We build camera equipment to order for television studios, one customer at a time. Customers now ask for a self-driving camera pedestal with a powered pan-tilt head, so that one operator can run a news set from the gallery.

1. We expect 10 a year. Signals and cameras differ from order to order.
2. It carries 8 kg, camera and lens included. The usual camera is 170 x 90 x 98 mm with two 1/4-20 UNC threads, 60 mm apart, on the centre line of its base. With lens and hood it is 422 mm long. The lens brings its own zoom and focus servo.
3. It drives to stored places on a flat studio floor at 250 mm/s or more. It must set off in any direction without turning first, and turn on the spot.
4. The lens comes down to 1.25 m, the eye height of our customers' seated presenters, and rises at least 450 mm, at 120 mm/s or more.
5. Pan at least ±160° and tilt ±40°, at 75°/s or more, with no free play visible in the picture.
6. It reports floor position, height, pan, tilt, zoom and focus to a graphics computer, in step with studio sync.
7. Its floor cable aside, it fits a 900 mm circle. It weighs no more than 150 kg loaded.
8. With the column up, a side push of 150 N at 1.5 m must not topple it.
9. People work beside it. It slows near them, stops when it touches them from any side, and has an emergency stop within reach all round. No single electrical fault may disable stopping.
10. After a stop or a power cut the camera stays at its height, and one person can push the pedestal away. It can also be jogged locally.
11. It runs from 100 V and draws at most 600 W. Mains, network, sync, video and three thin signal leads arrive in one floor bundle, and a pull on it must not reach the plugs.

---

## What the numbers ask for

I plan for 130 kg loaded, so each of three wheels carries 130 × 9.81 / 3 = 425 N. The hardest cases are the side push with the column up, a ramped stop at 1.5 m/s², and a power cut with the camera raised. Ten a year favours plate, tube and turned parts around bought drives. Only the cover earns a forming tool.

## Main choices

| Choice | Taken | Also weighed | Why it loses |
|---|---|---|---|
| Travel | three wheels, each steered and driven | two driven wheels and a castor | it must turn before it can go sideways |
| Column | three sections | two sections | with the lens at 1.25 m and 450 mm of stroke, about 160 mm of overlap is left at the top, so guide carriages stand under 100 mm apart |
| Upper stage | chain from the lower stage | its own screw and motor | one more motor and its cables would ride on the column |
| Head | one-sided arm | two-armed yoke | a second bearing to align, and a fixed width for camera and lens |
| Head gears | strain wave, 100:1 | worm or spur gears | their backlash shows when a move reverses |
| Cover | one vacuum-formed drum | rolled sheet | a seam, and a separate rounded shoulder |

## Standing still under a push

The wheels stand on a 285 mm radius, so the line between two of them passes only 142 mm from the centre. That holds 130 × 9.81 × 0.142 / 1.5 = 121 N, which is too little. Three skid legs between the wheels, on a 272 mm radius, move the tipping edge out to 241 mm: 205 N. They end 3 mm above the floor, so a hard push first rocks the pedestal by about 1.3°. That rock and the head's overhang cost about 15 N.

## Wheels that go any way

Each 150 mm wheel runs in a fork between two 12 mm cheeks. Its gearmotor lies above it and drives the axle by a 2:1 belt. The fork turns endlessly, so its leads pass through a slip ring.

The hollow spindle stands in paired 7205 bearings. A 150 N side force at the floor gives 150 × 0.287 = 43 N m there. Over the 15 mm between the bearings that is 2.9 kN, against roughly 9 kN static capacity.

## A column that keeps its height

The tubes are 180, 140 and 100 mm square with 6 mm walls. Rails lie in milled beds on the moving tubes, and their carriages stay in the tube outside, 142 and 222 mm apart. A 150 N push at 1.5 m puts 123 N m on the lower pair: 123 / 0.142 / 2 rails = 430 N a carriage, and the push itself adds 38 N. Size 12 guides bear that easily, with about 5.9 kN static capacity a carriage.

A 16 x 10 ball screw lifts the middle tube by 250 mm, and the chain lifts the inner tube by as much again. The inner stage with head and payload weighs about 260 N and the middle stage 70 N, so the nut carries 2 × 260 + 70 = 590 N. The chain sees 260 N against about 3.5 kN breaking load.

A ball screw runs back under load. It therefore has its own spring-applied brake: 4 N m × 2π / 0.010 m = 2,500 N, which holds even if the motor's belt breaks.

## Torque and force by axis

| Axis | Needed | Drive gives |
|---|---|---|
| Wheel, each | (130 × 1.5 + 26 N rolling) × 0.075 / 3 = 5.5 N m | 5.5 N m rated, 11 peak; 150 kg would need 6.4 for 0.2 s |
| Steering, each | 425 N × 0.8 × 9 mm of tyre scrub = 3.1 N m | 0.16 × 100 × 0.8 = 12.8 N m, rated at 12 |
| Lift | 590 N | 0.64 × 3 × 2π / 0.010 × 0.85 = 1,000 N |
| Pan | about 0.3 kg m² × 15.7 rad/s² = 4.7 N m | 0.2 × 100 × 0.7 = 14 N m |
| Tilt | 8 kg, 45 mm out of balance = 3.5 N m; with at most pan's 4.7 to start, 8.2 N m | 14 N m |

At its peak a wheel belt pulls 11 / 0.0318 = 346 N, and under the wheel brake 470 N. It bears 600 N.

Pan and tilt each have a drive set of the same kind, whose crossed-roller bearing carries the overhanging load. Its moment rating must be confirmed with the supplier. The camera slides back up to 45 mm in the cradle's slot, to balance a heavy lens.

## Pieces, materials and processes

| Pieces | Material | Process, and what it asks of the shape |
|---|---|---|
| Chassis, crowns, cheeks, column feet and rims | 6061-T6 | milled from plate; seats on one side where possible |
| Pan housing, table, arm, arm face, cradle side and plate | 6061-T6 | milled; 13 mm corners in the arm's 84 mm deep hollow |
| Hubs, steering housings, pan cap, motor adapters, tilt ring | 6061-T6 | turned; diameters that must run true to each other are cut in one chucking |
| Column tubes | 6063-T6 | sawn stock extrusion; rail beds milled with their holes |
| Axles, spindles, steering gears and pinions | C45 | turned; gears hobbed, hardened, bores ground |
| Equipment trays, inlet panel | DC01 | laser-cut, bent |
| Tie bars, collar facets, bumper bands, splices | 5052-H32 | laser-cut, bent or rolled |
| Hangers, sensor brackets, brake plate | S355 | laser-cut, some bent |
| Posts, skid legs, chain mast, anchor rod | S235 | sawn bar, tapped |
| Drum | ABS V0, 4 mm | vacuum-formed; 1° draft and a 60 mm shoulder |
| Belt guards, plug box, tag | PA12 | sintered powder; no tool |
| Rail strips, carriage shims | 304 | laser-cut |

Motors, gear units, screw, guides, chain, belts, bearings, drives, supplies, safety devices and connectors are bought.

## Stopping for people

Three scanners look out 75 mm above the floor. They must slow the pedestal to 30 mm/s when anything is within 800 mm; the model still has 300 mm. From full speed the ramp takes 0.314² / (2 × 1.5) = 33 mm. With 0.2 s allowed for the scanners' response, the pedestal covers 63 + 33 = 96 mm, while a walker at 1.6 m/s comes 1.6 × (0.2 + 0.19) = 0.62 m nearer. Together that is 0.72 m; with a zone of only 300 mm they would meet at full speed. A pressure-sensitive edge runs round the foot and trips after 1.5 mm. Another 6.5 mm remain before the drum is met, and at 30 mm/s a 0.1 s response uses 3 mm.

The edge and four stop buttons each have two channels to a safety controller. It ramps down, removes torque after 0.25 s, opens two contactors in series, and lets the brakes fall in. While its button is held, a backup battery releases the wheel brakes, but never the column's. A jog pad sits on the collar.

## Cables

The three main cables of the floor bundle are clamped to a lanyard from an eye bolt under the chassis, and loop back slack to the plugs. The three thin leads join the bundle below the clamp and are held by the cord round it. Inside the drum the loom is tied to uprights round the chassis. Six head cables hang outside the column with slack for lift and pan. Separate panels carry the sockets, so other signals at the base change a panel and not the chassis or deck.

## Assembly and service

Wheel modules go onto the chassis first. The column is built lying down, from the inside out, and bolted on. Skids, brackets, trays and deck follow. The drum is then lowered over column and buttons, with no lead fixed to it. Bumper, collar, head and camera come last. To reach the trays, the plugs are pulled and the head is taken off with its plate. Then lid, collar, deck fittings and drum lift away.

## Check against the brief

1. Ten a year: suited; only the drum needs a forming tool. A camera wider than 90 mm needs another cradle plate.
2. Payload 8 kg: the drives carry it, by the figures above; the head's bearings are to be confirmed.
3. Direction and turning on the spot: met, as all three wheels are driven and steer endlessly. Speed: missed as drawn. The drives give 314 mm/s any way, but the floor bundle hangs through the scanners' view about 190 mm outside the bumper, which keeps the pedestal slow. It must be held in one place that the slow zone can leave out without hiding a leg. Finding stored places: to be tested.
4. Lens height: met, 1,214 to 1,714 mm at 150 mm/s.
5. Pan ±178°, tilt ±45°, both 90°/s: met. Free play in the picture: to be tested.
6. Pose report: absolute encoders on lift, pan and tilt, floor-mark sensors and a controller with sync input are provided. Zoom and focus must come from the lens's own servo. Accuracy is to be tested.
7. Circle: met, 816 mm over the bumper. Mass: 130 kg is planned, but the drawn pieces may come to 140 kg or more, and the second edge and chain named below add to that, so it is to be added up before release and weighed with them. Aluminium posts would save over 6 kg.
8. Side push: met by calculation, about 190 N after the 1.3° rock.
9. People: missed in part. The edge guards driving only, and nothing senses contact with the moving head or column. Their drives need certified torque monitoring, to stop and back off at a touch; the trip force is to be tested. Emergency stop: met, with a button within 0.29 m, in plan, of any point on the bumper. Single fault: not shown. If a scanner or the 30 mm/s limit fails, the ramp needs 33 mm and the edge leaves 6.5. The scanners must be fail-safe, and the safety controller must watch the speed. Response and fault behaviour are to be tested.
10. Height in a power cut: met, 2,500 N against 590 N. Jogging: provided. Pushing free: missed in part. The pedestal rolls only the way its wheels point, and after a turn on the spot it can only be spun. Each steering motor needs a shaft end for a hand key, reached from outside, to turn the wheels into line. Its way past the collar's feet and the motor's own lead has to be worked out, and the effort is to be tested.
11. 100 V: met. 600 W: to be tested. I estimate about 560 W with all axes at rated load, but both supplies fully loaded would exceed the limit. The controller must therefore add up the power that the drives report, the logic supply's full 24 × 6.5 + 12 × 3.7 = 200 W and the losses of both supplies, slow combined moves before the pedestal draws more than 600 W, and leave the torque for holding and stopping untouched. Cable pull: the lanyard takes it for the three main cables, up to its clamp's 1 kN; the eye bolt's rating for a sideways pull is to be confirmed. The thin leads rely on the bundle's cord, which is to be tested.

Weak spots, open until the change or answer they name is in, and accepted where none is named:
- The lift chain is single and has no catch. A second one beside it must be able to carry the inner stage alone; its room has to be worked out.
- The skids catch on anything higher than 3 mm. The buyer must say what lies on the floor, cables included.
- The scanners miss objects below their plane, and the bumper starts 92 mm up, so toes can get under it to the wheels. A second safety edge must keep them out, below the scanners' view; its height over the floor has to be worked out.
- Someone who runs in faster than (0.8 - 0.096) / 0.39 = 1.8 m/s still meets the pedestal before it is down to 30 mm/s, and can be pushed further than the edge can give. A wider zone or a deeper edge has to be worked out.
- A desk or wall within 800 mm slows the pedestal as a person does, below the 250 mm/s asked. Fitting the zones needs the buyer's set plan.
- The motor supply has a fan, which may be heard; I have to ask how much noise the studio allows.
- Service of the electrics means taking off the head.

I haven't yet worked any of these changes into the model that follows. All of them hold up its release.

design.py (build123d, millimetres) builds the pieces and their assembly, and ends with product, the parts list, where each made piece names the folder of its shop programs. Its other words: bodies: what moves as one, the first standing still; joins: how the copies of a body hold; joints: a tree, each at 0 in the pose drawn; stops: copies that meet at the end of a range; couples: gears, screws, belts and cables; followers: pushed along until they touch; rolls: how it runs on the floor; cables: drawn only; order: each copy with the way it comes from, and how far; show: about six seconds of the product at work; along: threaded on before the wire is fixed; pushed: stays until it is moved on; yearly: how many are made in a year; spec: the ratings, loads, sizes and flows of such a product; drives: what moves each axis; tools: tool points with their payload. Part 1 of 5:

FILE: design.py
"""Free-roaming robotic studio camera pedestal.

Three steered and driven wheel modules under a round drum, a three-section lift column,
and a one-sided pan-tilt head with a box camera and a servo zoom lens.
The jog pad faces -y and the lens looks along +x.
"""
import math
from functools import cache

from build123d import *


# ---------------------------------------------------------------- threads and fits
PITCH = {3: 0.5, 4: 0.7, 5: 0.8, 6: 1, 8: 1.25}
CLEAR = {3: 3.4, 4: 4.5, 5: 5.5, 6: 6.6, 8: 9}
COUNTERBORE = {3: 6.5, 4: 8, 5: 10, 6: 11}
SUNK_HEAD = 2.24  # ISO 10642 head, in diameters
FINE = 1  # pitch of sensor and socket threads
FIT = 0.05  # play of a pilot in its bore
PRESS = 0.02  # what a bearing seat is under, and half of it a journal over, its ring
SLIP = 0.3  # play of a plug that is milled to suit the measured bore of its extruded tube
BELT_SET = 1  # a motor shifts so far each way, to tension its belt
KEYS, KEY_L = {10: (3, 1.8, 1.4), 12: (4, 2.5, 1.8), 15: (5, 3, 2.3)}, 20  # DIN 6885 by shaft: width, depth in shaft, depth in hub
LEAD_IN, PLUG_LEAD_IN = 0.5, 1
D_FLAT, D_PLAY = 0.9, 0.2  # the flat on a panel socket's thread, and its play in the D-hole

# ---------------------------------------------------------------- drum, bumper and collar
DRUM_R, DRUM_Z, DECK_Z, SHOULDER_R = 400, 142, 590, 60
DRUM_DRAFT = 1  # degrees; the wall leans in from the rim
DRUM_WALL, DRUM_HOLE_D = 4, 300
DRUM_H = DECK_Z - DRUM_Z
DRUM_SCREW_Z = 157
RECESS_W, RECESS_DEPTH, RECESS_FROM, RECESS_R, RECESS_RIM_R, RECESS_FLOOR_R = 58, 23, 262, 16, 6, 3
INLET_ANGLE, INLET_WINDOW, INLET_WINDOW_Z = 195, (176, 124, 10), 234
SWITCH_ANGLE, SWITCH_SLOT, SWITCH_SLOT_Z = 315, (36, 62, 6), 259
LEAD_ANGLE, LEAD_Z, LEAD_WINDOW = 180, 350, (64, 32, 8)  # way to the plugs of the thin signal leads
VENT_ANGLE, VENT, VENT_Z = 75, (110, 8), range(420, 520, 18)  # air comes in under the rim and leaves by these slots
SOCKET_WINDOW, SOCKET_WINDOW_AT = (76, 140, 12), (-278, -12)
STOP_CIRCLE_D, STOP_HOLE_D, STOP_WAY_D, BUTTON_NUT_ROOM = 600, 22.5, 44, (38, 6)  # the buttons stand on the deck, and the drum passes over them
BUTTON_ANGLE, BUTTON_Y, BUTTON_WAY_D = 75, 25, 34  # reset and brake release, behind the column
HOOP_AT, HOOP_ANGLE, HOOP_SPAN, HOOP_H, HOOP_D, HOOP_BEND_R = (-233, -81), 240, 72, 140, 10, 15
HOOP_FOOT, HOOP_SCREW_X = (96, 24, 5), 18
STALK_Y, STALK_D, STALK_H = -290, 18, 92
STALK_STUD, STALK_RELIEF, BRIDGE, BRIDGE_SCREW_X = (12, 16), (10.6, 3), (116, 30, 12), 48
STALK_SINK = DRUM_WALL + 1  # the stalk stands on its bridge, clear of the drum
BUMPER_Z, BUMPER_H, BUMPER_GAP, BUMPER_JOINT = 92, 48, 0.2, 270  # the gap in degrees at each end
EDGE_R, EDGE_FLANGE_T, EDGE_BEAD_H, EDGE_WALL = 408, 4, 20, 2  # the bead trips after 1.5 mm and gives 8 before the drum is met
EDGE_SCREWS, EDGE_SCREW_FROM, EDGE_SCREW_Z = 7, 1.5, -11  # to a quarter
BAND_R, BAND_T, BAND_SCREWS, EDGE_LEAD = 396, 5, [(1.5, 10), (4.5, -10)], (82, 14)  # degrees from the band's end, and height
SPLICE_W, SPLICE_H, SPLICE_T, SPLICE_SCREW_Z = 76, 44, 5, 11
HANGER_R, HANGER_BEND_R, HANGER = 378, 10, (76, 165, 44, 6)  # width, height, foot, sheet
COLLAR_R, COLLAR_H, COLLAR_T, COLLAR_FOOT, COLLAR_TAB = 186, 70, 2, 16, (60, 24)
COLLAR_SCREW_X, COLLAR_SCREW_R, LID_SCREW_D, LID_T, LID_CHAMFER, CLINCH_HOLE_D = 62, 195, 340, 10, 3, 6.4
PAD, PAD_Z, PAD_SCREW_X, PAD_HOLE_D = (108, 44, 12), 630, 35, 10

# ---------------------------------------------------------------- frame and trays
CHASSIS_D, CHASSIS_Z, CHASSIS_T = 770, 260, 15
FLOOR_Z = CHASSIS_Z + CHASSIS_T
DECK_D, DECK_T = 660, 10
DECK_UNDER = DECK_Z - DRUM_WALL - DECK_T
POST_D, POST_CIRCLE_D, POST_H = 30, 450, DECK_UNDER - FLOOR_Z
SHEET_T, FOOT_SCREW = 2, 16  # a foot's screws stand at least so far from its wall
TRAY_R, TRAY_H, TRAY_FOOT = 264, 250, 26
DRIVE_TRAY_ANGLE, DRIVE_TRAY_W = 45, 300
POWER_TRAY_ANGLE, POWER_TRAY_W = 285, 300
CONTROL_TRAY_ANGLE, CONTROL_TRAY_W = 165, 220
DRIVE, DRIVE_AT = (80, 60, 30), [(x, y) for y in (52, 128, 204) for x in (-96, 0, 96)]
MOTOR_SUPPLY, MOTOR_SUPPLY_AT = (225, 124, 41), (-35, 80)
LOGIC_SUPPLY, LOGIC_SUPPLY_AT = (199, 98, 38), (-48, 197)
CONTACTOR, CONTACTOR_AT = (45, 70, 47), [(78, 196), (126, 196)]
SHUNT, SHUNT_AT = (50, 90, 40), (115, 80)
CONTROLLER, CONTROLLER_AT = (180, 100, 42), (0, 72)
SAFETY_UNIT, SAFETY_UNIT_AT = (68, 100, 55), (70, 190)
BACKUP, BACKUP_AT = (130, 90, 62), (295, 180)
BOARD_T, BOARD_INSET, BOARD_CORNER = 1.6, 4.5, 2
SAFETY_BOARD, SAFETY_BOARD_AT, STANDOFF_D, STANDOFF_H = (130, 90), (-40, 190), 4.2, 10
SAFETY_PLUGS = {"supply": (-42, -34), "run": (0, -34), "release": (36, -34), "drive brakes": (-36, 34), "screw brake": (0, 34), "wheel brakes": (36, 34)}
TIE_R, TIE_PITCH, TIE_BAR, TIE_HOLE_D, TIE_HOLE_Y = 375, 30, (32, 270, 26, 3), 6, range(20, 270, 40)
LEAD_PANEL_W, LEAD_SOCKET_D, LEAD_SOCKET_X = 60, 8, (-18, 0, 18)
INLET_R, INLET_PANEL, INLET_BOX_AT, INLET_SOCKETS = 318, (124, 92, 26, 3), (-30, 49), [(17, 58), (45, 58)]
TERMINAL_BOX, TERMINAL_ROOM, TERMINAL_SCREW_X, GLAND_D, GLAND_PITCH, GLAND_Y = (62, 78, 44), (46, 72, 38), 27, 16, 1.5, 18
MAINS_D, MAINS_Y, FUSE_D, FUSE_Y, INLET_EARTH_AT, SWITCH_EARTH_AT = 26, 15, 12, -GLAND_Y, (31, 26), (39, 40)
SHIELD, SHIELD_AT, SHIELD_TURN, EYE_AT = (62, 92, 26, SHEET_T), (79, -32), 64, (10, -44)
SWITCH_R, SWITCH_BRACKET, SWITCH_Y, ROCKER_HOLE = 380, (92, 92, 26, SHEET_T), 22, (19.2, 12.9)
SKID_R, SKID_ANGLES, SKID_BAR, SKID_BOLT_Y = 272, (45, 165, 285), (20, 40), 10  # with the wheels, a base of 241 mm to its nearest edge
SKID_GAP, GLIDE_D, GLIDE_H = 3, 20, 10
SKID_Z = SKID_GAP + GLIDE_H
SCANNER, SCANNER_Z, SCANNER_SCREW_X, SCANNER_WIRE_R = (50, 35), 113, 12, 328  # it looks out under the bumper, 75 mm above the floor
SENSOR_R, SENSOR_ANGLES, SENSOR_BRACKET, SENSOR_HOLE_Y = 170, (65, 155, 245), (40, 200, 44, 6), (168, 190)
SOCKET_PANEL, SOCKET_PANEL_T, SOCKET_PANEL_SCREWS = (104, 172, 8), 3, [(-10, -78), (-10, 78), (45, 0)]
DECK_SOCKETS = [(24, -18, -50), (24, 18, -50), (16, -25, 2), (16, 0, 2), (16, 25, 2), (16, 0, 42)]
CABLE_HOLES, GROMMET_HOLE_D = [(186, 216), (322, 272), (201, 277)], 22  # for the mains, its switch and the inlet's signals
EDGE_HOLE_AT, BRAKE_HOLE_AT, SENSOR_CABLE_D = (261, 352), (130, 160), 14
EARTH_AT = (INLET_ANGLE + 6, 345)

# ---------------------------------------------------------------- wheel modules
MODULE_R, MODULE_ANGLES = 285, (225, 345, 105)
WHEEL_D, WHEEL_W, RIM_D, RIM_T, WEB_T = 150, 36, 124, 6, 12
AXLE_Z = WHEEL_D / 2
AXLE_BEARING = (17, 35, 10)  # 6003
AXLE_D, HUB_BORE, AXLE_FLANGE_D, AXLE_FLANGE_T, HUB_PCD, AXLE_END_D, AXLE_END_X = 22, 25, 54, 8, 42, 15, 87
DRIVE_CHEEK_X, PLAIN_CHEEK_X, CHEEK_T, CHEEK_W, CHEEK_NOSE_R, CHEEK_SCREW_Y = 44, -24, 12, 76, 28, 24
CROWN_Z, CROWN_T, REBATE, CROWN_OVER = 226, 12, 2, 4
CHEEK_H = CROWN_Z + REBATE - AXLE_Z
BELT_PITCH, BELT_W, BELT_T, PULLEY_W = 5, 16, 1.5, 18  # AT5
MOTOR_TEETH, WHEEL_TEETH, LIFT_TEETH = 20, 40, 60
WHEEL_BELT_CENTRES, LIFT_BELT_CENTRES, PULLEY_X = 111.4, 146.5, 61  # belts of 375 and 500 mm
GUARD_WALL, GUARD_DEPTH, GUARD_GRIP, WHEEL_GUARD_Y, LIFT_GUARD_Y = 2, 34, 8, (45, 72), (65, 108)
GEARHEAD_D, GEARHEAD_PILOT, GEARHEAD_PCD, GEARHEAD_SLOT_W, WHEEL_MOTOR_L, MOTOR_SHAFT_D = 52, 32, 44, 6, 125, 12
MODULE, GEAR_TEETH, PINION_TEETH, GEAR_T, BACKLASH = 1.5, 80, 20, 12, 0.1
GEAR_Z, GEAR_CENTRES = CROWN_Z + CROWN_T, MODULE * (GEAR_TEETH + PINION_TEETH) / 2
PINION_BORE, PINION_HUB_D, PINION_HUB_H, HOME_R = 10, 22, 10, 53
STEER_BEARING = (25, 52, 15)  # 7205
SPINDLE_BORE, SPINDLE_FLANGE_D, SPINDLE_FLANGE_T, SPINDLE_PCD, SPINDLE_SHOULDER_D = 12, 62, 8, 46, 32
SPINDLE_PILOT_H, SPINDLE_THREAD, SPINDLE_PITCH, RELIEF = 16, 10, 1.5, (22.6, 3)
HOUSING_PILOT, HOUSING_D, HOUSING_H, HOUSING_FLANGE_D, HOUSING_FLANGE_T, HOUSING_PCD = (66, 3), 64, 50, 88, 10, 77
HOUSING_NECK_D, SLIP_RING_PCD = 46, 54
PILOT_RELIEF = 0.3  # under the housing's pilot, so that the flange alone bears on the chassis
HOUSING_Z = FLOOR_Z - HOUSING_PILOT[1]
LOCK_NUT_Z = HOUSING_Z + 2 * STEER_BEARING[2]
SERVO_FLANGE, SERVO_FLANGE_T, SERVO_PCD, STEER_PILOT, LIFT_PILOT, STEER_MOTOR_L, LIFT_MOTOR_L = 60, 8, 70, 40, 50, 130, 140

# ---------------------------------------------------------------- column
OUTER_W, OUTER_CORNER, OUTER_TOP = 180, 7, 798
MIDDLE_W, MIDDLE_CORNER, MIDDLE_TOP = 140, 10, 910
INNER_W, INNER_CORNER, INNER_TOP = 100, 8, 935
STRIP_W, STRIP_T, STRIP_PITCH, STRIP_SCREWS, STRIP_END, OUTER_RIM_SCREWS = 28, 2, 40, 6, 16, (-60, 0, 60)
GUIDE_PAD_X, GUIDE_PAD_Z = -37, 818
# Inside of the column
TUBE_WALL, RIM_H, RIM_PLAY, RIM_NOTCH, DECK_PLAY = 6, 16, 0.75, (17, 8, 3.5), 1
TUBE_GAP = (OUTER_W - MIDDLE_W) / 2 - TUBE_WALL
STAGE_DOWN, STAGE_UP = 3, 247  # each stage's way from where it is drawn; at the bottom 25 mm stay free under the plug box
SPARE = 5  # the inner stage has so much more at each end, so that the screw's thrust never goes through the chain
FOOT_T, FOOT_SHOULDER, PLATE_T, BUFFER_D, BUFFER_H, PAD_BUFFER_H = 20, 3, 15, 40, 35, 5  # full thrust takes 7 mm of the 12 that the buffers have
FOOT_TOP = FLOOR_Z + FOOT_T
MIDDLE_Z = FOOT_TOP + BUFFER_H + STAGE_DOWN
MIDDLE_TUBE_Z = MIDDLE_Z + FOOT_SHOULDER
INNER_Z = MIDDLE_Z + FOOT_T + PAD_BUFFER_H + STAGE_DOWN + SPARE
LIFT_STOP, LIFT_STOP_SCREW_X, STOP_PAD_T = (40, 24, 10), 10, 8
RAIL_W, RAIL_H, RAIL_BORE, CARRIAGE, CARRIAGE_HOLES, GUIDE_H = 12, 8, (6, 4.5), (27, 46), 20, 13  # MGN12H
RAIL_SEAT, RAIL_FROM, RAIL_PITCH, CARRIAGE_THREAD, CARRIAGE_HEAD, SENSING_GAP = 1, 2, 50, 3.5, 3, 1.5  # a screw in every second hole
SHIM_T = TUBE_GAP + RAIL_SEAT - GUIDE_H
MIDDLE_RAIL, INNER_RAIL = (450, 9), (535, 11)  # length and screws
OUTER_CARRIAGE_Z, MIDDLE_CARRIAGE_Z = (612, 754), (646, 868)  # the lower ones lie just on their rails when the column is up
SCREW_D, SCREW_LEAD, SCREW_TOP, JOURNAL_D, SCREW_END_D = 16, 10, 650, 12, 10
NUT_D, NUT_L, NUT_FLANGE_D, NUT_FLANGE_T, NUT_PCD = 28, 57, 48, 10, 38  # SFU1610
NUT_FLOAT = 0.75  # each way, on four shoulder screws, so that the nut finds the screw's axis
SUPPORT_PILOT, SUPPORT_FLANGE, SUPPORT_T, SUPPORT_DEPTH, SUPPORT_PCD, SUPPORT_HEAD = 36, 54, 10, 17, 44, 4  # FK12
LIFT_PULLEY_Z, FOOT_BOLT, BUFFER_AT, PAD_BUFFER_AT = 239, 62, [(-48, 0), (48, 0)], [(-47, -28), (47, -28)]
BRAKE_D, BRAKE_L, BRAKE_PCD, BRAKE_HUB_D, BRAKE_HUB_L = 87, 50, 72, 24, 20
BRAKE_PILLAR_L, BRAKE_PILLAR_PCD, BRAKE_PLATE_T = 40, 132, 4
BRAKE_Z = CHASSIS_Z - BRAKE_PILLAR_L - BRAKE_PLATE_T
SPROCKET_TEETH, CHAIN_PITCH, SPROCKET_TIP_R, CHAIN_T, CHAIN_W = 19, 6.35, 20.8, 1.5, 6  # ISO 04C, ANSI 25
CHAIN_R = CHAIN_PITCH / (2 * math.sin(math.pi / SPROCKET_TEETH))
CHAIN_Y, SPROCKET_Z, CHAIN_LINKS, LOADED_LINKS = 25, 30, 124, 64  # the links over the top carry the load, and the others only return
CHAIN_CENTRES = (CHAIN_LINKS - SPROCKET_TEETH) / 2 * CHAIN_PITCH
MAST, MAST_Y, MAST_SCREW_X = (30, 10, 380), 37, 8
LINK_T, TAB_W, TAB_HOLE, TAB_END, BAR = 0.75, 5.6, 7.95, 11.65, 12  # SA-1 attachment, from the chain's pitch line
LINK_X, BAR_Y = CHAIN_R + TAB_HOLE, CHAIN_Y + CHAIN_W / 2 + LINK_T + BAR / 2
FIXED_LINK_Z, ANCHOR_H, ANCHOR_SCREWS, ROD_HOLE_D = 665, 30, 18, 20
INNER_LINK_Z = 2 * (MIDDLE_Z + FOOT_T + SPROCKET_Z + CHAIN_CENTRES) - FIXED_LINK_Z - (LOADED_LINKS - SPROCKET_TEETH / 2) * CHAIN_PITCH
ROD_H = FIXED_LINK_Z + ANCHOR_H / 2 - FOOT_TOP
ANCHOR_FROM, GUIDE_PAD_D = LINK_X - BAR / 2, 20
CREEP_DOWN, CREEP_UP = 10, 15  # the stage slows to a creep so far before each end; the upper sensor lies clear under the deck
LIMIT_Y, LIMIT_Z = -30, (MIDDLE_Z - STAGE_DOWN + CREEP_DOWN, MIDDLE_Z + STAGE_UP - CREEP_UP)
SEAT_D, SEAT_PCD, SEAT_SPIGOT = 50, 90, 3

# ---------------------------------------------------------------- head
PAN_W, PAN_H, PAN_CHAMFER, CAP_D, CAP_T, CAP_PCD, CAP_SCREWS = 108, 95, 8, 106, 8, 96, 12
PAN_SOCKETS = [(12, 46), (-12, 25)]
BOX, BOX_Z, BOX_SLOPE, BOX_SOCKETS = (34, 84, 92), 3, 16, [(-14, 24), (14, 36)]
TILT_Z, ARM_W, ARM_TOP, ARM_CORNER, ARM_Y = 1220, 126, 1287, 18, 66
ARM_SCREW_X, ARM_SCREW_Z = 57, [1086 + 48 * k for k in range(4)]
RING_D, RING_T = 96, 5
CAMERA, CAMERA_FRONT, CAMERA_Z = (170, 90, 98), -45, 1183
CRADLE_X, CRADLE_T, LIP_T, LIP_H, LIP_SCREW_X = (-222, -24), 15, 4, 17, (-149, -120, -42)
TAG, TAG_X, TAG_BASE_H = (51, 44, 51), -78, 20
# Inside of the head
UNIT_D, UNIT_FLANGE_T, UNIT_PCD, UNIT_BOSS_D, UNIT_BOSS_H, UNIT_SPIGOT_D = 79, 10, 71, 63, 15, 48  # strain wave unit, size 17
OUTPUT_D, OUTPUT_H, OUTPUT_PCD, PILOT_H = 46, 18, 27, 2
ADAPTER_T, ADAPTER_BORE, HEAD_MOTOR_D, HEAD_MOTOR_L, HEAD_MOTOR_PCD, HEAD_SHAFT_D, WAVE_SCREW_Z = 12, 24, 60, 60, 35, 8, 6
PAN_ROOM, PAN_WELL, PAN_FLOOR, PAN_WIRE_HOLE = (84, 34), 72, 6, (20, 42)
BOX_WALL, BOX_FACE, BOX_SCREW_Y, BOX_SCREW_Z = 2.5, 4, 36, (8, 66)
HEAD_BOARD, HEAD_BOARD_Z, SPACER_H = (56, 58), 42, 4
TABLE_R, TABLE_WAIST, TABLE_T = 50, 44, 12
ARM_DEPTH, FACE_T, ARM_WALL, ARM_BACK, ARM_SOLE, ARM_BOLTS = 98, 10, 5, 4, 20, (44, (92, 148))
PAN_UNIT_Z = INNER_TOP + PAN_H - PILOT_H
TABLE_Z = PAN_UNIT_Z + OUTPUT_H - PILOT_H
ARM_Z = TABLE_Z + TABLE_T - REBATE
ARM_SOCKET_X, ARM_SOCKET_Z = (-6, 22), 1083  # 25 mm stay free for fingers, from cradle and lens, at both ends of the tilt
ARM_LEAD_X, ARM_LEAD_Z, RING_PCD, SOCKET_WAY_D, SOCKET_SCREW_Y = 16, 1098, 84, 16.5, 14
GLAND_WAY_D = 16.5  # a gland grips each camera lead in the arm's back
TILT_PIN_D, TILT_PIN_AT, TILT_STOP, PIN_L = 6, (200, 40), 47, 16  # the pin runs in a slot of the tilt ring
PAN_PIN_D, PAN_PIN_R, PAN_LUG, STOP_RING_D, STOP_RING_T = 5, 41, (6, 50), 74, 5  # the lug swings between two cap screws: stops at 179.5 degrees
SIDE_T, SIDE_R, SIDE_BACK, SIDE_SCREW_X = 12, 36, -118, (-105, -70, -35)
SIDE_Y = ARM_Y + FACE_T - OUTPUT_H + PILOT_H - SIDE_T
CAMERA_SCREW_X, CAMERA_SLOT_X, CAMERA_HEAD = (-160, -100), (-205, -8), 7  # camera and rest slide along the slot, to balance
REST_X, REST_D, REST_H, TONGUE_W, TONGUE_END = -10, 16, 7, 36, 4
TAG_WALL, TAG_SPIGOT, TAG_SCREW_X, TAG_SCREW_Y = 2, 8, 14, 11
CAMERA_PLUGS = [(20, 77), (-20, 62), (20, 38), (-20, 20)]

# ---------------------------------------------------------------- patterns: frames whose z points out of the face
HERE = [Location()]
FLIP = Rot(180, 0, 0)
UP = (Align.CENTER, Align.CENTER, Align.MIN)
DOWN = (Align.CENTER, Align.CENTER, Align.MAX)
FRONT, RIGHT, BACK, LEFT = 0, 90, 180, 270


def nest(*patterns):
    """Every frame of each pattern inside every frame of the one before."""
    frames = HERE
    for pattern in patterns:
        frames = [a * b for a in frames for b in (pattern if isinstance(pattern, list) else [pattern])]
    return frames


def spots(points, z=0):
    return [Pos(x, y, z) for x, y in points]


def grid(xs, ys, z=0):
    return [Pos(x, y, z) for y in ys for x in xs]


def both(size):
    return (-size, size)


def polar(angle, r, z=0):
    return Rot(0, 0, angle) * Pos(r, 0, z)


def circle(d, count, start=0, z=0):
    return [polar(start + 360 * k / count, d / 2, z) for k in range(count)]


def deeper(pattern, depth):
    return nest(pattern, Pos(0, 0, -depth))


def far_side(pattern, thickness=0):
    return nest(pattern, Pos(0, 0, -thickness) * FLIP)


def outward(angle, r, z):
    """An upright face at radius r that looks away from the axis; its y is up."""
    return polar(angle, r, z) * Location(Plane((0, 0, 0), x_dir=(0, 1, 0), z_dir=(1, 0, 0)))


def inward(angle, r, z):
    return outward(angle, r, z) * Rot(0, 180, 0)


def hanging(angle, r):
    """A bracket under the chassis: its y is down, its foot points to the axis."""
    return outward(angle, r, CHASSIS_Z) * FLIP


def walls(width, across, heights, sides=(FRONT, RIGHT, BACK, LEFT)):
    """Frames on the outside of a square section."""
    return nest([outward(side - 90, width / 2, 0) for side in sides], grid(across, heights))


def on_foot(xs, sheet):
    """The screws in the foot of a bent bracket."""
    return [Pos(x, sheet, max(FOOT_SCREW, 4 * sheet)) * Rot(-90, 0, 0) for x in xs]


def unit_screws(size, at):
    """The screws through a tray: four under a long unit, two across the diagonal of a short one."""
    if size[0] > 150:
        return nest(Pos(*at), grid(both(size[0] / 2 - 37.5), both(25), SHEET_T))
    return spots([(at[0] + s * (size[0] / 2 - 10), at[1] + s * (size[1] / 2 - 10)) for s in both(1)], SHEET_T)


def board_holes(size, z=0):
    return grid(both(size[0] / 2 - BOARD_INSET), both(size[1] / 2 - BOARD_INSET), z)


def rail_holes(rail, z=0):
    """The screws of a rail, from its lower end."""
    length, count = rail
    return grid([0], [length / 2 + RAIL_PITCH * (k - (count - 1) / 2) for k in range(count)], z)


def drum_r(z):
    """The drum's outside at a height above the floor."""
    return DRUM_R - (z - DRUM_Z) * math.tan(math.radians(DRUM_DRAFT))


QUARTERS = (0, 90, 180, 270)
MODULES = [polar(angle, MODULE_R) for angle in MODULE_ANGLES]
FORKS = [Pos(module.position) for module in MODULES]
STEER_MOTOR, HOME_SENSOR, LIFT_MOTOR = Pos(-GEAR_CENTRES, 0, FLOOR_Z), Pos(0, HOME_R, FLOOR_Z), Pos(-LIFT_BELT_CENTRES, 0, FLOOR_Z)
SERVO_HOLES, HOUSING_HOLES = circle(SERVO_PCD, 4, 45), circle(HOUSING_PCD, 4, 45)
HUB_HOLES, SPINDLE_HOLES, GEARHEAD_HOLES = circle(HUB_PCD, 4, 45), circle(SPINDLE_PCD, 4, 45), circle(GEARHEAD_PCD, 4, 45)
WHEEL_GUARD_HOLES, LIFT_GUARD_HOLES = grid([0], WHEEL_GUARD_Y), grid([0], LIFT_GUARD_Y)
LIFT_GUARD = Pos(0, 0, CHASSIS_Z) * Rot(0, 0, 90) * Rot(0, 180, 0)
SLIP_RING_HOLES = circle(SLIP_RING_PCD, 3)
CHEEK_HOLES = grid((PLAIN_CHEEK_X - CHEEK_T / 2, DRIVE_CHEEK_X + CHEEK_T / 2), both(CHEEK_SCREW_Y), CROWN_T)
POSTS, STOPS, FOOT_BOLTS = circle(POST_CIRCLE_D, 6, 30), circle(STOP_CIRCLE_D, 4, 45), grid(both(FOOT_BOLT), both(FOOT_BOLT))
BUTTONS = nest(polar(BUTTON_ANGLE, STOP_CIRCLE_D / 2), grid([0], both(BUTTON_Y)))
HOOP = Pos(*HOOP_AT) * Rot(0, 0, HOOP_ANGLE)
HOOP_LEGS, HOOP_SCREWS = grid(both(HOOP_SPAN / 2), [0]), grid(both(HOOP_SCREW_X), [0])
BRIDGE_SCREWS = grid(both(BRIDGE_SCREW_X), [0])
HOME_FLAG = Pos(0, -HOME_R, GEAR_T)
FACETS = [outward(270 + 45 * k, COLLAR_R - COLLAR_T, DECK_Z) for k in range(8)]
FACET_HOLES = [Pos(x, COLLAR_T, COLLAR_SCREW_R - COLLAR_R + COLLAR_T) * Rot(-90, 0, 0) for x in both(COLLAR_SCREW_X)]
FACET_NUT = Pos(0, COLLAR_H - COLLAR_T, LID_SCREW_D / 2 - COLLAR_R + COLLAR_T) * Rot(90, 0, 0)
PAD_HOLES, PAD_LEAD = grid(both(PAD_SCREW_X), [PAD_Z - DECK_Z]), Pos(-PAD[0] / 2 - 10, 18, COLLAR_T)
PAD_SOCKET = Pos(-PAD[0] / 2 - 10, -118)
HANGERS = [hanging(angle, HANGER_R) for angle in QUARTERS]
HANGER_HOLES = on_foot(both(HANGER[0] / 2 - 12), HANGER[3])
SPLICE_HOLES, DRUM_MOUNT = grid([0], [CHASSIS_Z - BUMPER_Z - BUMPER_H / 2 + z for z in both(SPLICE_SCREW_Z)]), Pos(0, CHASSIS_Z - DRUM_SCREW_Z)
BAND_HOLES = [outward(angle, BAND_R, z) for a, z in BAND_SCREWS for angle in (a, 90 - a)]
EDGE_HOLES = [outward(EDGE_SCREW_FROM + (90 - 2 * EDGE_SCREW_FROM) * k / (EDGE_SCREWS - 1), BAND_R, EDGE_SCREW_Z) for k in range(EDGE_SCREWS)]
BAND_LEAD, QUARTER_TURNS = outward(EDGE_LEAD[0], BAND_R, EDGE_LEAD[1]), [Rot(0, 0, angle) for angle in QUARTERS]
DRUM_HOLES = [outward(angle, drum_r(DRUM_SCREW_Z - 5), DRUM_SCREW_Z) for angle in QUARTERS]
TRAYS = [(inward(angle, TRAY_R, FLOOR_Z), width) for angle, width in
         ((DRIVE_TRAY_ANGLE, DRIVE_TRAY_W), (POWER_TRAY_ANGLE, POWER_TRAY_W), (CONTROL_TRAY_ANGLE, CONTROL_TRAY_W))]
DRIVE_TRAY, POWER_TRAY, CONTROL_TRAY = (tray for tray, _ in TRAYS)
INLET, SWITCH = hanging(INLET_ANGLE, INLET_R), hanging(SWITCH_ANGLE, SWITCH_R)
SENSORS = [hanging(angle, SENSOR_R) for angle in SENSOR_ANGLES]
SENSOR_WIRE_HOLES, SCANNER_WIRE_HOLES = [polar(angle, SENSOR_R + 14) for angle in SENSOR_ANGLES], [polar(angle, SCANNER_WIRE_R) for angle in SKID_ANGLES]
EDGE_HOLE, BRAKE_HOLE = polar(*EDGE_HOLE_AT), polar(*BRAKE_HOLE_AT)
SMALL_WIRE_HOLES, WIRE_HOLES = SENSOR_WIRE_HOLES + SCANNER_WIRE_HOLES + [EDGE_HOLE, BRAKE_HOLE], [polar(*at) for at in CABLE_HOLES]
EYE = INLET * Pos(EYE_AT[0], 0, EYE_AT[1]) * Rot(-90, 0, 90)
GEAR_SHIELD = INLET * Pos(SHIELD_AT[0], 0, SHIELD_AT[1]) * Rot(0, SHIELD_TURN, 0)
INLET_BOX, SWITCH_BOX, TERMINAL_HOLES = Pos(*INLET_BOX_AT), Pos(0, INLET_BOX_AT[1]), grid(both(TERMINAL_SCREW_X), [0])
GLAND_HOLES = grid([0], both(GLAND_Y), TERMINAL_BOX[2])
TIE_BARS = [inward(angle, TIE_R, FLOOR_Z) for angle in range(0, 360, TIE_PITCH) if angle != LEAD_ANGLE]
LEAD_PANEL, LEAD_SOCKETS = inward(LEAD_ANGLE, TIE_R, FLOOR_Z), grid(LEAD_SOCKET_X, [LEAD_Z - FLOOR_Z])
SKIDS, SKID_BOLTS = [polar(angle, SKID_R) for angle in SKID_ANGLES], grid([0], both(SKID_BOLT_Y))
SCANNER_AT, SCANNER_HOLES = outward(0, SKID_BAR[0] / 2, SCANNER_Z), grid(both(SCANNER_SCREW_X), [0])
BACKUP_SEAT = polar(*BACKUP_AT, FLOOR_Z) * Rot(0, 0, 90) * FLIP


def foot_holes(width, sheet=SHEET_T):
    return on_foot(both(width / 2 - 10), sheet)


TRAY_SCREWS = [frame for tray, width in TRAYS for frame in nest(tray, foot_holes(width) + on_foot([0], SHEET_T))]
SENSOR_FOOT_HOLES = foot_holes(SENSOR_BRACKET[0], SENSOR_BRACKET[3])
HANGER_SCREWS = nest(HANGERS, HANGER_HOLES) + nest(SENSORS, SENSOR_FOOT_HOLES)
BRACKET_SCREWS = (nest(INLET, foot_holes(INLET_PANEL[0], INLET_PANEL[3])) + nest(SWITCH, foot_holes(SWITCH_BRACKET[0]))
                  + nest(GEAR_SHIELD, foot_holes(SHIELD[0])))
TIE_FOOT_HOLES = foot_holes(TIE_BAR[0], TIE_BAR[3])
TIE_SCREWS = nest(TIE_BARS + [LEAD_PANEL], TIE_FOOT_HOLES)
BACKUP_SCREWS = nest(BACKUP_SEAT, deeper(unit_screws(BACKUP, (0, 0)), SHEET_T - CHASSIS_T))
DRIVE_HOLES = [frame for at in DRIVE_AT for frame in unit_screws(DRIVE, at)]
POWER_HOLES = (unit_screws(MOTOR_SUPPLY, MOTOR_SUPPLY_AT) + unit_screws(LOGIC_SUPPLY, LOGIC_SUPPLY_AT)
               + [frame for at in CONTACTOR_AT for frame in unit_screws(CONTACTOR, at)] + unit_screws(SHUNT, SHUNT_AT))
CONTROL_HOLES = unit_screws(CONTROLLER, CONTROLLER_AT) + unit_screws(SAFETY_UNIT, SAFETY_UNIT_AT)
STANDOFF_HOLES = nest(Pos(*SAFETY_BOARD_AT), board_holes(SAFETY_BOARD, SHEET_T))

OUTER_H, MIDDLE_H, INNER_H = OUTER_TOP - FLOOR_Z, MIDDLE_TOP - MIDDLE_TUBE_Z, INNER_TOP - INNER_Z
OUTER_FOOT_SCREWS = walls(OUTER_W, both(35), [FOOT_T / 2])
MIDDLE_FOOT_SCREWS = walls(MIDDLE_W, both(40), [(FOOT_T - FOOT_SHOULDER) / 2])
OUTER_RIM_HOLES = walls(OUTER_W, OUTER_RIM_SCREWS, [RIM_H / 2])
MIDDLE_RIM_HOLES = walls(MIDDLE_W, both(40), [RIM_H / 2])
HEAD_PLATE_SCREWS = walls(INNER_W, both(18), [PLATE_T / 2])
STRIP_TOPS, STRIP_HOLES = walls(OUTER_W, [0], [OUTER_H - RIM_H], (FRONT, BACK)), grid([0], [-STRIP_END - STRIP_PITCH * k for k in range(STRIP_SCREWS)])
MIDDLE_RAIL_ENDS = deeper(walls(MIDDLE_W, [0], [RAIL_FROM], (FRONT, BACK)), RAIL_SEAT)
INNER_RAIL_ENDS = deeper(walls(INNER_W, [0], [RAIL_FROM], (RIGHT, LEFT)), RAIL_SEAT)
OUTER_CARRIAGES = walls(OUTER_W, [0], [z - FLOOR_Z for z in OUTER_CARRIAGE_Z], (FRONT, BACK))
MIDDLE_CARRIAGES = walls(MIDDLE_W, [0], [z - MIDDLE_TUBE_Z for z in MIDDLE_CARRIAGE_Z], (RIGHT, LEFT))
MIDDLE_STOPS = walls(MIDDLE_W, [0], [OUTER_TOP - RIM_H - STAGE_UP - STOP_PAD_T - MIDDLE_TUBE_Z], (RIGHT, LEFT))
INNER_STOPS = walls(INNER_W, [0], [MIDDLE_TOP - RIM_H - STAGE_UP - SPARE - STOP_PAD_T - INNER_Z], (FRONT, BACK))
LIFT_STOP_HOLES = grid(both(LIFT_STOP_SCREW_X), [-LIFT_STOP[1] / 2])
CARRIAGE_SCREWS = grid(both(CARRIAGE_HOLES / 2), both(CARRIAGE_HOLES / 2))
GUIDE_PADS = walls(MIDDLE_W, [GUIDE_PAD_X], [GUIDE_PAD_Z - MIDDLE_TUBE_Z], (FRONT, BACK))
LIMITS = walls(OUTER_W, [LIMIT_Y], [z - FLOOR_Z for z in LIMIT_Z], [RIGHT])
ANCHOR_HOLES = walls(INNER_W, [BAR_Y], [INNER_LINK_Z - INNER_Z + dz for dz in both(ANCHOR_SCREWS / 2)], [RIGHT])
NUT_HOLES, SUPPORT_HOLES, SEAT_HOLES = circle(NUT_PCD, 4, 45), circle(SUPPORT_PCD, 4, 45), circle(SEAT_PCD, 4, 45)
MAST_HOLES, ROD_AT = grid(both(MAST_SCREW_X), [0]), Pos(-LINK_X, BAR_Y)
SPROCKETS = walls(MAST[1], [0], (SPROCKET_Z, SPROCKET_Z + CHAIN_CENTRES), [FRONT])
LINK_SCREWS = walls(BAR, [0], both(CHAIN_PITCH), [FRONT])
BRAKE_HOLES, BRAKE_PILLARS, BRAKE_HUB_HOLE = circle(BRAKE_PCD, 3, 60), circle(BRAKE_PILLAR_PCD, 3), outward(90, BRAKE_HUB_D / 2, -BRAKE_HUB_L / 2)

UNIT_HOLES, OUTPUT_HOLES, HEAD_MOTOR_HOLES = circle(UNIT_PCD, 6, 30), circle(OUTPUT_PCD, 6), circle(HEAD_MOTOR_PCD, 3, 60)
CAP_HOLES, RING_HOLES = circle(CAP_PCD, CAP_SCREWS, 15), circle(RING_PCD, 3, TILT_PIN_AT[0] - 180)
PAN_LEFT, PAN_RIGHT = outward(180, PAN_W / 2, 0), outward(0, PAN_W / 2, 0)
BOX_HOLES = grid(both(BOX_SCREW_Y), BOX_SCREW_Z)
ARM_FRONT = Pos(0, ARM_Y, TILT_Z) * Rot(90, 0, 0)  # on the tilt axis; its y is up
ARM_HOLES = grid(both(ARM_SCREW_X), [z - TILT_Z for z in ARM_SCREW_Z])
ARM_SOCKETS, PAN_SOCKET_SEATS = grid(ARM_SOCKET_X, [ARM_SOCKET_Z - TILT_Z]), nest(PAN_LEFT, spots(PAN_SOCKETS), Rot(0, 0, 90))
SOCKET_SCREWS, TILT_PIN, PAN_PIN = grid([0], both(SOCKET_SCREW_Y)), polar(*TILT_PIN_AT), polar(90, PAN_PIN_R)
ARM_LEADS = nest(outward(90, ARM_Y + ARM_DEPTH, ARM_LEAD_Z), grid(both(ARM_LEAD_X), [0]))
ARM_BOLT_HOLES = grid(both(ARM_BOLTS[0]), ARM_BOLTS[1])
CRADLE_Z = CAMERA_Z - CRADLE_T
SIDE_HOLES = [Pos(x, SIDE_Y, CRADLE_T / 2) * Rot(-90, 0, 0) for x in SIDE_SCREW_X]
LIP_HOLES = [Pos(x, -CAMERA[1] / 2, CRADLE_T / 2) * Rot(90, 0, 0) for x in LIP_SCREW_X]
TAG_HOLES = spots([(-TAG_SCREW_X, TAG_SCREW_Y), (TAG_SCREW_X, -TAG_SCREW_Y)])
TAG_SOCKET, TAG_FIXING = outward(180, TAG[0] / 2, TAG_BASE_H / 2), outward(90, TAG[1] / 2, TAG_SPIGOT / 2)


# ---------------------------------------------------------------- features
def drill(pattern, d, depth):
    with Locations(*pattern):
        Cylinder(d / 2, depth, align=DOWN, mode=Mode.SUBTRACT)


def sink(pattern, d, inner_d):
    """A cone of 90 degrees, from d on the face down to inner_d."""
    with Locations(*pattern):
        Cone(inner_d / 2, d / 2, (d - inner_d) / 2, align=DOWN, mode=Mode.SUBTRACT)


def drill_blind(pattern, d, depth):
    """A hole that ends in the point of a 118 degree drill."""
    drill(pattern, d, depth)
    with Locations(*deeper(pattern, depth)):
        Cone(0, d / 2, d / 2 * math.tan(math.radians(31)), align=DOWN, mode=Mode.SUBTRACT)


def tap(pattern, m, depth):
    """A blind thread, drilled three pitches deeper."""
    drill(pattern, m, depth)
    drill_blind(pattern, m - PITCH[m], depth + 3 * PITCH[m])


def countersink(pattern, m, depth):
    drill(pattern, CLEAR[m], depth)
    sink(pattern, SUNK_HEAD * m, CLEAR[m])


def counterbore(pattern, m, head, depth):
    drill(pattern, CLEAR[m], depth)
    drill(pattern, COUNTERBORE[m], head)


def seat(pattern, d, depth):
    """An H7 bore with its lead-in."""
    drill(pattern, d, depth)
    sink(pattern, d + 2 * LEAD_IN, d)


def disc(d, z0, z1, mode=Mode.ADD):
    with Locations((0, 0, z0)):
        Cylinder(d / 2, z1 - z0, align=UP, mode=mode)


def block(x0, x1, y0, y1, z0, z1, mode=Mode.ADD):
    with Locations(((x0 + x1) / 2, (y0 + y1) / 2, z0)):
        Box(x1 - x0, y1 - y0, z1 - z0, align=UP, mode=mode)


def turn(*corners, mode=Mode.ADD):
    """A body about z from the corners (diameter, z) of its section; a third number chamfers that corner."""
    with BuildSketch(Plane.XZ) as section:
        with BuildLine():
            Polyline([(c[0] / 2, c[1]) for c in corners], close=True)
        make_face()
        for d, z, size in (c for c in corners if len(c) > 2):
            chamfer(section.vertices().sort_by_distance((d / 2, z, 0))[0], size)
    revolve(section.sketch, Axis.Z, mode=mode)


def slab(w, h, r, z0, z1, at=Location(), mode=Mode.ADD):
    """A rounded rectangle, extruded along the z of a frame."""
    with BuildSketch(Plane(at * Pos(0, 0, z0))) as outline:
        RectangleRounded(w, h, r)
    extrude(outline.sketch, z1 - z0, mode=mode)


def slot(length, width, depth, pattern):
    """Slots along the x of each frame; the length is that between the centres of their ends."""
    for frame in pattern:
        with BuildSketch(Plane(frame)) as outline:
            SlotCenterToCenter(length, width)
        extrude(outline.sketch, -depth, mode=Mode.SUBTRACT)


def d_hole(pattern, d, depth, play=D_PLAY):
    """A panel hole whose flat keeps a socket from turning."""
    for frame in pattern:
        with BuildSketch(Plane(frame)) as outline:
            Circle((d + play) / 2)
            with Locations((0, (d + play) / 2 - D_FLAT)):
                Rectangle(d, d, align=(Align.CENTER, Align.MIN), mode=Mode.SUBTRACT)
        extrude(outline.sketch, -depth, mode=Mode.SUBTRACT)


def key_frame(d, end):
    """The floor of the key's seat on the +x side of a shaft, 1 mm from its end; end is (z, the way into the shaft)."""
    return outward(0, d / 2 - KEYS[d][1], end[0] + end[1] * (1 + KEY_L / 2))


def key(d, at=Location(), mode=Mode.ADD):
    """A parallel key with round ends, or its seat."""
    with BuildSketch(Plane(at)) as outline:
        SlotOverall(KEY_L, KEYS[d][0], rotation=90)
    extrude(outline.sketch, KEYS[d][0], mode=mode)


def keyway(d, z0, z1):
    width, _, depth = KEYS[d]
    block(0, d / 2 + depth, -width / 2, width / 2, z0, z1, Mode.SUBTRACT)


def angle_sheet(width, height, foot, t, r=None):
    """A wall on the XY plane, with a foot bent up at y = 0; the inside radius is r, or one thickness."""
    r = r or t
    with BuildSketch(Plane.YZ) as section:
        with BuildLine():
            Polyline((0, 0), (height, 0), (height, t), (t, t), (t, foot), (0, foot), close=True)
        make_face()
        fillet(section.vertices().sort_by_distance((0, 0, 0))[0], r + t)
        fillet(section.vertices().sort_by_distance((t, t, 0))[0], r)
    extrude(section.sketch, width / 2, both=True)


def ring_arc(r, t, height, start, end):
    """Part of an upright band with the outer radius r, centred on z = 0."""
    with BuildSketch(Plane.XZ.rotated((0, 0, start))) as section:
        with Locations((r - t / 2, 0)):
            Rectangle(t, height)
    revolve(section.sketch, Axis.Z, end - start)


def pulley_r(teeth):
    return teeth * BELT_PITCH / (2 * math.pi) - 0.61


def loop(r0, r1, centres, z0, z1, mode=Mode.ADD):
    """The outline round two wheels, the second one up along y."""
    lean = math.asin((r0 - r1) / centres)
    low, high = ([(s * r * math.cos(lean), y + r * math.sin(lean)) for s in both(1)] for r, y in ((r0, 0), (r1, centres)))
    with BuildSketch(Plane.XY.offset(z0)) as outline:
        with BuildLine():
            ThreePointArc(low[0], (0, -r0), low[1])
            Line(low[1], high[1])
            ThreePointArc(high[1], (0, centres + r1), high[0])
            Line(high[0], low[0])
        make_face()
    extrude(outline.sketch, z1 - z0, dir=(0, 0, 1), mode=mode)


def gear_teeth(teeth, height):
    """Involute teeth of 20 degrees, the first on +x."""
    pitch_r = MODULE * teeth / 2
    base_r, root_r, tip_r = pitch_r * math.cos(math.radians(20)), pitch_r - 1.25 * MODULE, pitch_r + MODULE

    def involute(r):
        pressure = math.acos(min(base_r / r, 1))
        return math.tan(pressure) - pressure

    def flank(r, side):
        half = (math.pi * MODULE / 2 - BACKLASH) / (2 * pitch_r) + involute(pitch_r) - involute(r)
        return r * math.cos(half), side * r * math.sin(half)

    start_r = max(base_r, root_r)
    with BuildSketch(mode=Mode.PRIVATE) as tooth:
        with BuildLine():
            for side in both(1):
                ThreePointArc(*(flank(r, side) for r in (start_r, (start_r + tip_r) / 2, tip_r)))
            Line(flank(tip_r, -1), flank(tip_r, 1))
            Polyline(flank(start_r, -1), flank(root_r - 1, -1), flank(root_r - 1, 1), flank(start_r, 1))
        make_face()
    with BuildSketch() as outline:
        Circle(root_r)
        with PolarLocations(0, teeth):
            add(tooth.sketch)
    extrude(outline.sketch, height)


# ---------------------------------------------------------------- drum, bumper and collar
def drum_body(inset, bottom):
    """The drum's outside, or with an inset the room in it; z = 0 is the lower edge."""
    with BuildPart() as body:
        turn((0, bottom), *((2 * (drum_r(DRUM_Z + z) - inset), z) for z in (bottom, DRUM_H - inset)), (0, DRUM_H - inset))
        fillet(body.edges().sort_by(Axis.Z)[-1], SHOULDER_R - inset)
        with BuildPart(mode=Mode.SUBTRACT) as recess:
            slab(RECESS_W + 2 * inset, 2 * (DRUM_R - RECESS_FROM + RECESS_R + inset), RECESS_R + inset,
                 DRUM_H - RECESS_DEPTH - inset, DRUM_H + 10, Pos(0, -DRUM_R - RECESS_R))
            fillet(recess.faces().sort_by(Axis.Z)[0].edges(), RECESS_FLOOR_R + inset)
        skin = [face for face in body.faces() if face.bounding_box().size.X > DRUM_R and face.bounding_box().max.Z > DRUM_H - inset - 1]
        fillet([edge for face in skin for edge in face.edges() if edge.bounding_box().size.X < 2 * RECESS_W and abs(edge.center().X) < RECESS_W],
               RECESS_RIM_R - inset)
    return body.part


@cache
def make_drum():
    top = Pos(0, 0, DRUM_H)
    through = 5 * DRUM_WALL
    outside, room = drum_body(0, 0), drum_body(DRUM_WALL, -1)
    with BuildPart() as drum:
        add(outside)
        add(room, mode=Mode.SUBTRACT)
        drill([top], DRUM_HOLE_D, DRUM_WALL)
        slab(*SOCKET_WINDOW, -through, 0, top * Pos(*SOCKET_WINDOW_AT), Mode.SUBTRACT)
        drill(nest(top, STOPS), STOP_WAY_D, DRUM_WALL)
        drill(nest(top, BUTTONS), BUTTON_WAY_D, DRUM_WALL)
        drill(nest(top * HOOP, HOOP_SCREWS), CLEAR[6], DRUM_WALL)
        drill(nest(Pos(0, 0, -DRUM_Z), deeper(nest(FACETS, FACET_HOLES), COLLAR_T)), CLEAR[5], DRUM_WALL)
        drill([top * Pos(0, STALK_Y, -RECESS_DEPTH)], STALK_D + 5, DRUM_WALL)
        slab(*INLET_WINDOW, -30, 0, outward(INLET_ANGLE, DRUM_R, INLET_WINDOW_Z - DRUM_Z), Mode.SUBTRACT)
        slab(*SWITCH_SLOT, -through, 0, outward(SWITCH_ANGLE, DRUM_R, SWITCH_SLOT_Z - DRUM_Z), Mode.SUBTRACT)
        slab(*LEAD_WINDOW, -through, 0, outward(LEAD_ANGLE, DRUM_R, LEAD_Z - DRUM_Z), Mode.SUBTRACT)
        slot(VENT[0] - VENT[1], VENT[1], through, [outward(VENT_ANGLE, DRUM_R, z - DRUM_Z) for z in VENT_Z])
        drill(nest(Pos(0, 0, -DRUM_Z), DRUM_HOLES), CLEAR[5], through)
    return drum.part


@cache
def make_bumper_band():
    # Four of them close to a stiff ring behind the safety edge
    with BuildPart() as band:
        ring_arc(BAND_R, BAND_T, BUMPER_H, BUMPER_GAP, 90 - BUMPER_GAP)
        countersink(BAND_HOLES, 4, 2 * BAND_T)
        drill(EDGE_HOLES, 4, 2 * BAND_T)
        drill([BAND_LEAD], 7, 2 * BAND_T)
    return band.part


@cache
def make_safety_edge():
    """A hollow bead with a contact strip along its whole length, on a flange that is screwed to the bands."""
    flange, top = BAND_R + EDGE_FLANGE_T, BUMPER_H / 2
    with BuildPart() as edge:
        with BuildSketch(Plane.XZ.rotated((0, 0, BUMPER_JOINT + BUMPER_GAP))) as section:
            with BuildLine():
                Polyline((BAND_R, -top), (flange, -top), (flange, top - EDGE_BEAD_H), (EDGE_R, top - EDGE_BEAD_H), (EDGE_R, top), (BAND_R, top), close=True)
            make_face()
            fillet(section.vertices().group_by(Axis.X)[-1], 5)
            with Locations(((BAND_R + EDGE_R) / 2, top - EDGE_BEAD_H / 2)):
                RectangleRounded(EDGE_R - BAND_R - 2 * EDGE_WALL, EDGE_BEAD_H - 2 * EDGE_WALL, 3, mode=Mode.SUBTRACT)
        revolve(section.sketch, Axis.Z, 360 - 2 * BUMPER_GAP)
        drill(nest(QUARTER_TURNS, deeper(EDGE_HOLES, -EDGE_FLANGE_T)), CLEAR[4], 2 * EDGE_FLANGE_T)
    return edge.part


@cache
def make_splice():
    # Joins two bands from behind and is screwed to a hanger
    r = BAND_R - BAND_T
    half = math.degrees(SPLICE_W / 2 / r)
    with BuildPart() as splice:
        ring_arc(r, SPLICE_T, SPLICE_H, -half, half)
        drill([outward(angle, r, z) for a, z in BAND_SCREWS for angle in both(a)], 4, 2 * SPLICE_T)
        countersink([outward(0, r, z) for z in both(SPLICE_SCREW_Z)], 5, 2 * SPLICE_T)
    return splice.part


@cache
def make_hanger():
    # Carries the bumper ring and a rubber mount for the drum's rim
    t = HANGER[3]
    with BuildPart() as hanger:
        angle_sheet(*HANGER, HANGER_BEND_R)
        drill(HANGER_HOLES, CLEAR[6], t)
        drill(far_side(SPLICE_HOLES + [DRUM_MOUNT]), 5, t)
    return hanger.part


@cache
def make_collar_facet():
    t = COLLAR_T
    width = 2 * math.floor((COLLAR_R - t) * math.tan(math.pi / 8))
    with BuildPart() as facet:
        angle_sheet(width, COLLAR_H - 2 * t, COLLAR_FOOT + t, t)
        with BuildSketch(Plane.YZ):  # the tab for the lid
            with Locations((COLLAR_H - 2 * t, -t)):
                Circle(2 * t)
                Circle(t, mode=Mode.SUBTRACT)
                Rectangle(2 * t, 2 * t, align=Align.MIN, mode=Mode.INTERSECT)
            with Locations((COLLAR_H, -t)):
                Rectangle(t, COLLAR_TAB[1] - t, align=Align.MAX)
        extrude(amount=COLLAR_TAB[0] / 2, both=True)
        drill(FACET_HOLES, CLEAR[4], t)
        drill([FACET_NUT], CLINCH_HOLE_D, t)  # for a self-clinching nut M5
    return facet.part


@cache
def make_pad_facet():
    with BuildPart() as facet:
        add(make_collar_facet())
        drill(far_side(PAD_HOLES), CLEAR[3], COLLAR_T)
        drill([PAD_LEAD], PAD_HOLE_D, COLLAR_T)
    return facet.part

def column_opening(thickness):
    """The way for the outer tube with its two strips."""
    slab(OUTER_W + 2 * DECK_PLAY, OUTER_W + 2 * DECK_PLAY, OUTER_CORNER + DECK_PLAY, 0, thickness, mode=Mode.SUBTRACT)
    slab(STRIP_W + 8, OUTER_W + 11, 4, 0, thickness, mode=Mode.SUBTRACT)


@cache
def make_collar_lid():
    with BuildPart() as lid:
        with BuildSketch():
            RegularPolygon(COLLAR_R, 8, major_radius=False, rotation=22.5)
        extrude(amount=LID_T)
        chamfer(lid.faces().sort_by(Axis.Z)[-1].edges(), LID_CHAMFER)
        column_opening(LID_T)
        drill(circle(LID_SCREW_D, 8, z=LID_T), CLEAR[5], LID_T)
    return lid.part


@cache
def make_hoop():
    half, low, top = HOOP_SPAN / 2, HOOP_FOOT[2], HOOP_H - HOOP_D / 2
    with BuildPart() as hoop:
        with BuildLine(Plane.XZ):
            FilletPolyline((-half, low), (-half, top), (half, top), (half, low), radius=HOOP_BEND_R)
        with BuildSketch(Plane((-half, 0, low))):
            Circle(HOOP_D / 2)
        sweep()
        tap(far_side(HOOP_LEGS, -low), 6, 13)
    return hoop.part


@cache
def make_hoop_foot():
    # Screwed through the drum into the deck
    length, width, t = HOOP_FOOT
    with BuildPart() as foot:
        with BuildSketch():
            SlotOverall(length, width)
        extrude(amount=t)
        countersink(far_side(HOOP_LEGS), 6, t)
        drill(deeper(HOOP_SCREWS, -t), CLEAR[5], t)
    return foot.part


@cache
def make_stalk():
    (m, length), (neck, relief), top = STALK_STUD, STALK_RELIEF, STALK_SINK + STALK_H
    with BuildPart() as stalk:
        turn((0, -length), (m, -length, 0.8), (m, -relief), (neck, -relief), (neck, 0),
             (STALK_D + 2, 0, LEAD_IN), (STALK_D + 2, STALK_SINK + 14), (STALK_D, STALK_SINK + 16), (STALK_D, top, 3), (0, top))
    return stalk.part


@cache
def make_stalk_bridge():
    # Hangs under the deck and takes the stalk's stud
    top = Pos(0, 0, BRIDGE[2] / 2)
    with BuildPart() as bridge:
        Box(*BRIDGE)
        drill([top], STALK_STUD[0], BRIDGE[2])
        drill(nest(top, BRIDGE_SCREWS), 6, BRIDGE[2])
    return bridge.part


# ---------------------------------------------------------------- frame, trays and panels
@cache
def make_chassis():
    t = CHASSIS_T

    def on_top(pattern):
        return spots([(frame.position.X, frame.position.Y) for frame in pattern], t)

    with BuildPart() as chassis:
        disc(CHASSIS_D, 0, t)
        seat(on_top(MODULES), HOUSING_PILOT[0], HOUSING_PILOT[1] + PILOT_RELIEF)
        drill(on_top(MODULES), HOUSING_NECK_D, t)
        seat(on_top(nest(MODULES, STEER_MOTOR)), STEER_PILOT, t)
        drill(on_top([LIFT_MOTOR]), LIFT_PILOT + 2 * BELT_SET, t)
        drill(on_top(HERE), SUPPORT_PILOT + 4, t)
        drill(on_top(FOOT_BOLTS + POSTS + nest(SKIDS, SKID_BOLTS)), CLEAR[8], t)
        drill(on_top(nest(MODULES, HOME_SENSOR) + [EYE]), 8, t)
        drill(on_top(nest(MODULES, HOUSING_HOLES) + nest(MODULES, STEER_MOTOR, SERVO_HOLES)), 5, t)
        drill(on_top(HANGER_SCREWS), 6, t)
        drill(on_top(TRAY_SCREWS + BRACKET_SCREWS + TIE_SCREWS + BRAKE_PILLARS + [polar(*EARTH_AT)]), 5, t)
        drill(on_top(nest(LIFT_MOTOR, SERVO_HOLES) + nest(LIFT_GUARD, LIFT_GUARD_HOLES)), 4, t)
        drill(on_top(BACKUP_SCREWS), CLEAR[4], t)
        drill(on_top(WIRE_HOLES), GROMMET_HOLE_D, t)
        drill(on_top(SMALL_WIRE_HOLES), SENSOR_CABLE_D, t)
    return chassis.part


@cache
def make_post():
    with BuildPart() as post:
        disc(POST_D, 0, POST_H)
        tap([FLIP, Pos(0, 0, POST_H)], 8, 18)
    return post.part


@cache
def make_skid_leg():
    # Ends just above the floor between two wheels, catches the pedestal if it starts to tip, and carries a scanner
    top = Pos(0, 0, CHASSIS_Z - SKID_Z)
    with BuildPart() as leg:
        Box(*SKID_BAR, CHASSIS_Z - SKID_Z, align=UP)
        tap(nest(top, SKID_BOLTS) + [FLIP], 8, 18)
        drill(nest(Pos(0, 0, -SKID_Z) * SCANNER_AT, SCANNER_HOLES), CLEAR[4], SKID_BAR[0])
    return leg.part


@cache
def make_deck():
    top = Pos(0, 0, DECK_T)
    with BuildPart() as deck:
        disc(DECK_D, 0, DECK_T)
        column_opening(DECK_T)
        slab(RECESS_W + 16, DECK_D - 2 * RECESS_FROM + 16, RECESS_R + 8, 0, DECK_T, Pos(0, -DECK_D / 2), Mode.SUBTRACT)
        slab(*SOCKET_WINDOW, 0, DECK_T, Pos(*SOCKET_WINDOW_AT), Mode.SUBTRACT)
        drill(nest(top, STOPS + BUTTONS), STOP_HOLE_D, DECK_T)
        drill(far_side(STOPS + BUTTONS), *BUTTON_NUT_ROOM)
        drill(nest(top * HOOP, HOOP_SCREWS), 5, DECK_T)
        countersink(nest(top * Pos(0, STALK_Y), BRIDGE_SCREWS), 6, DECK_T)
        drill([top * PAD_SOCKET], 8, DECK_T)
        countersink(nest(top, POSTS), 8, DECK_T)
        drill(spots([(f.position.X, f.position.Y) for f in nest(FACETS, FACET_HOLES)], DECK_T), 4, DECK_T)
        drill(nest(top * Pos(*SOCKET_WINDOW_AT), spots(SOCKET_PANEL_SCREWS)), 4, DECK_T)
    return deck.part
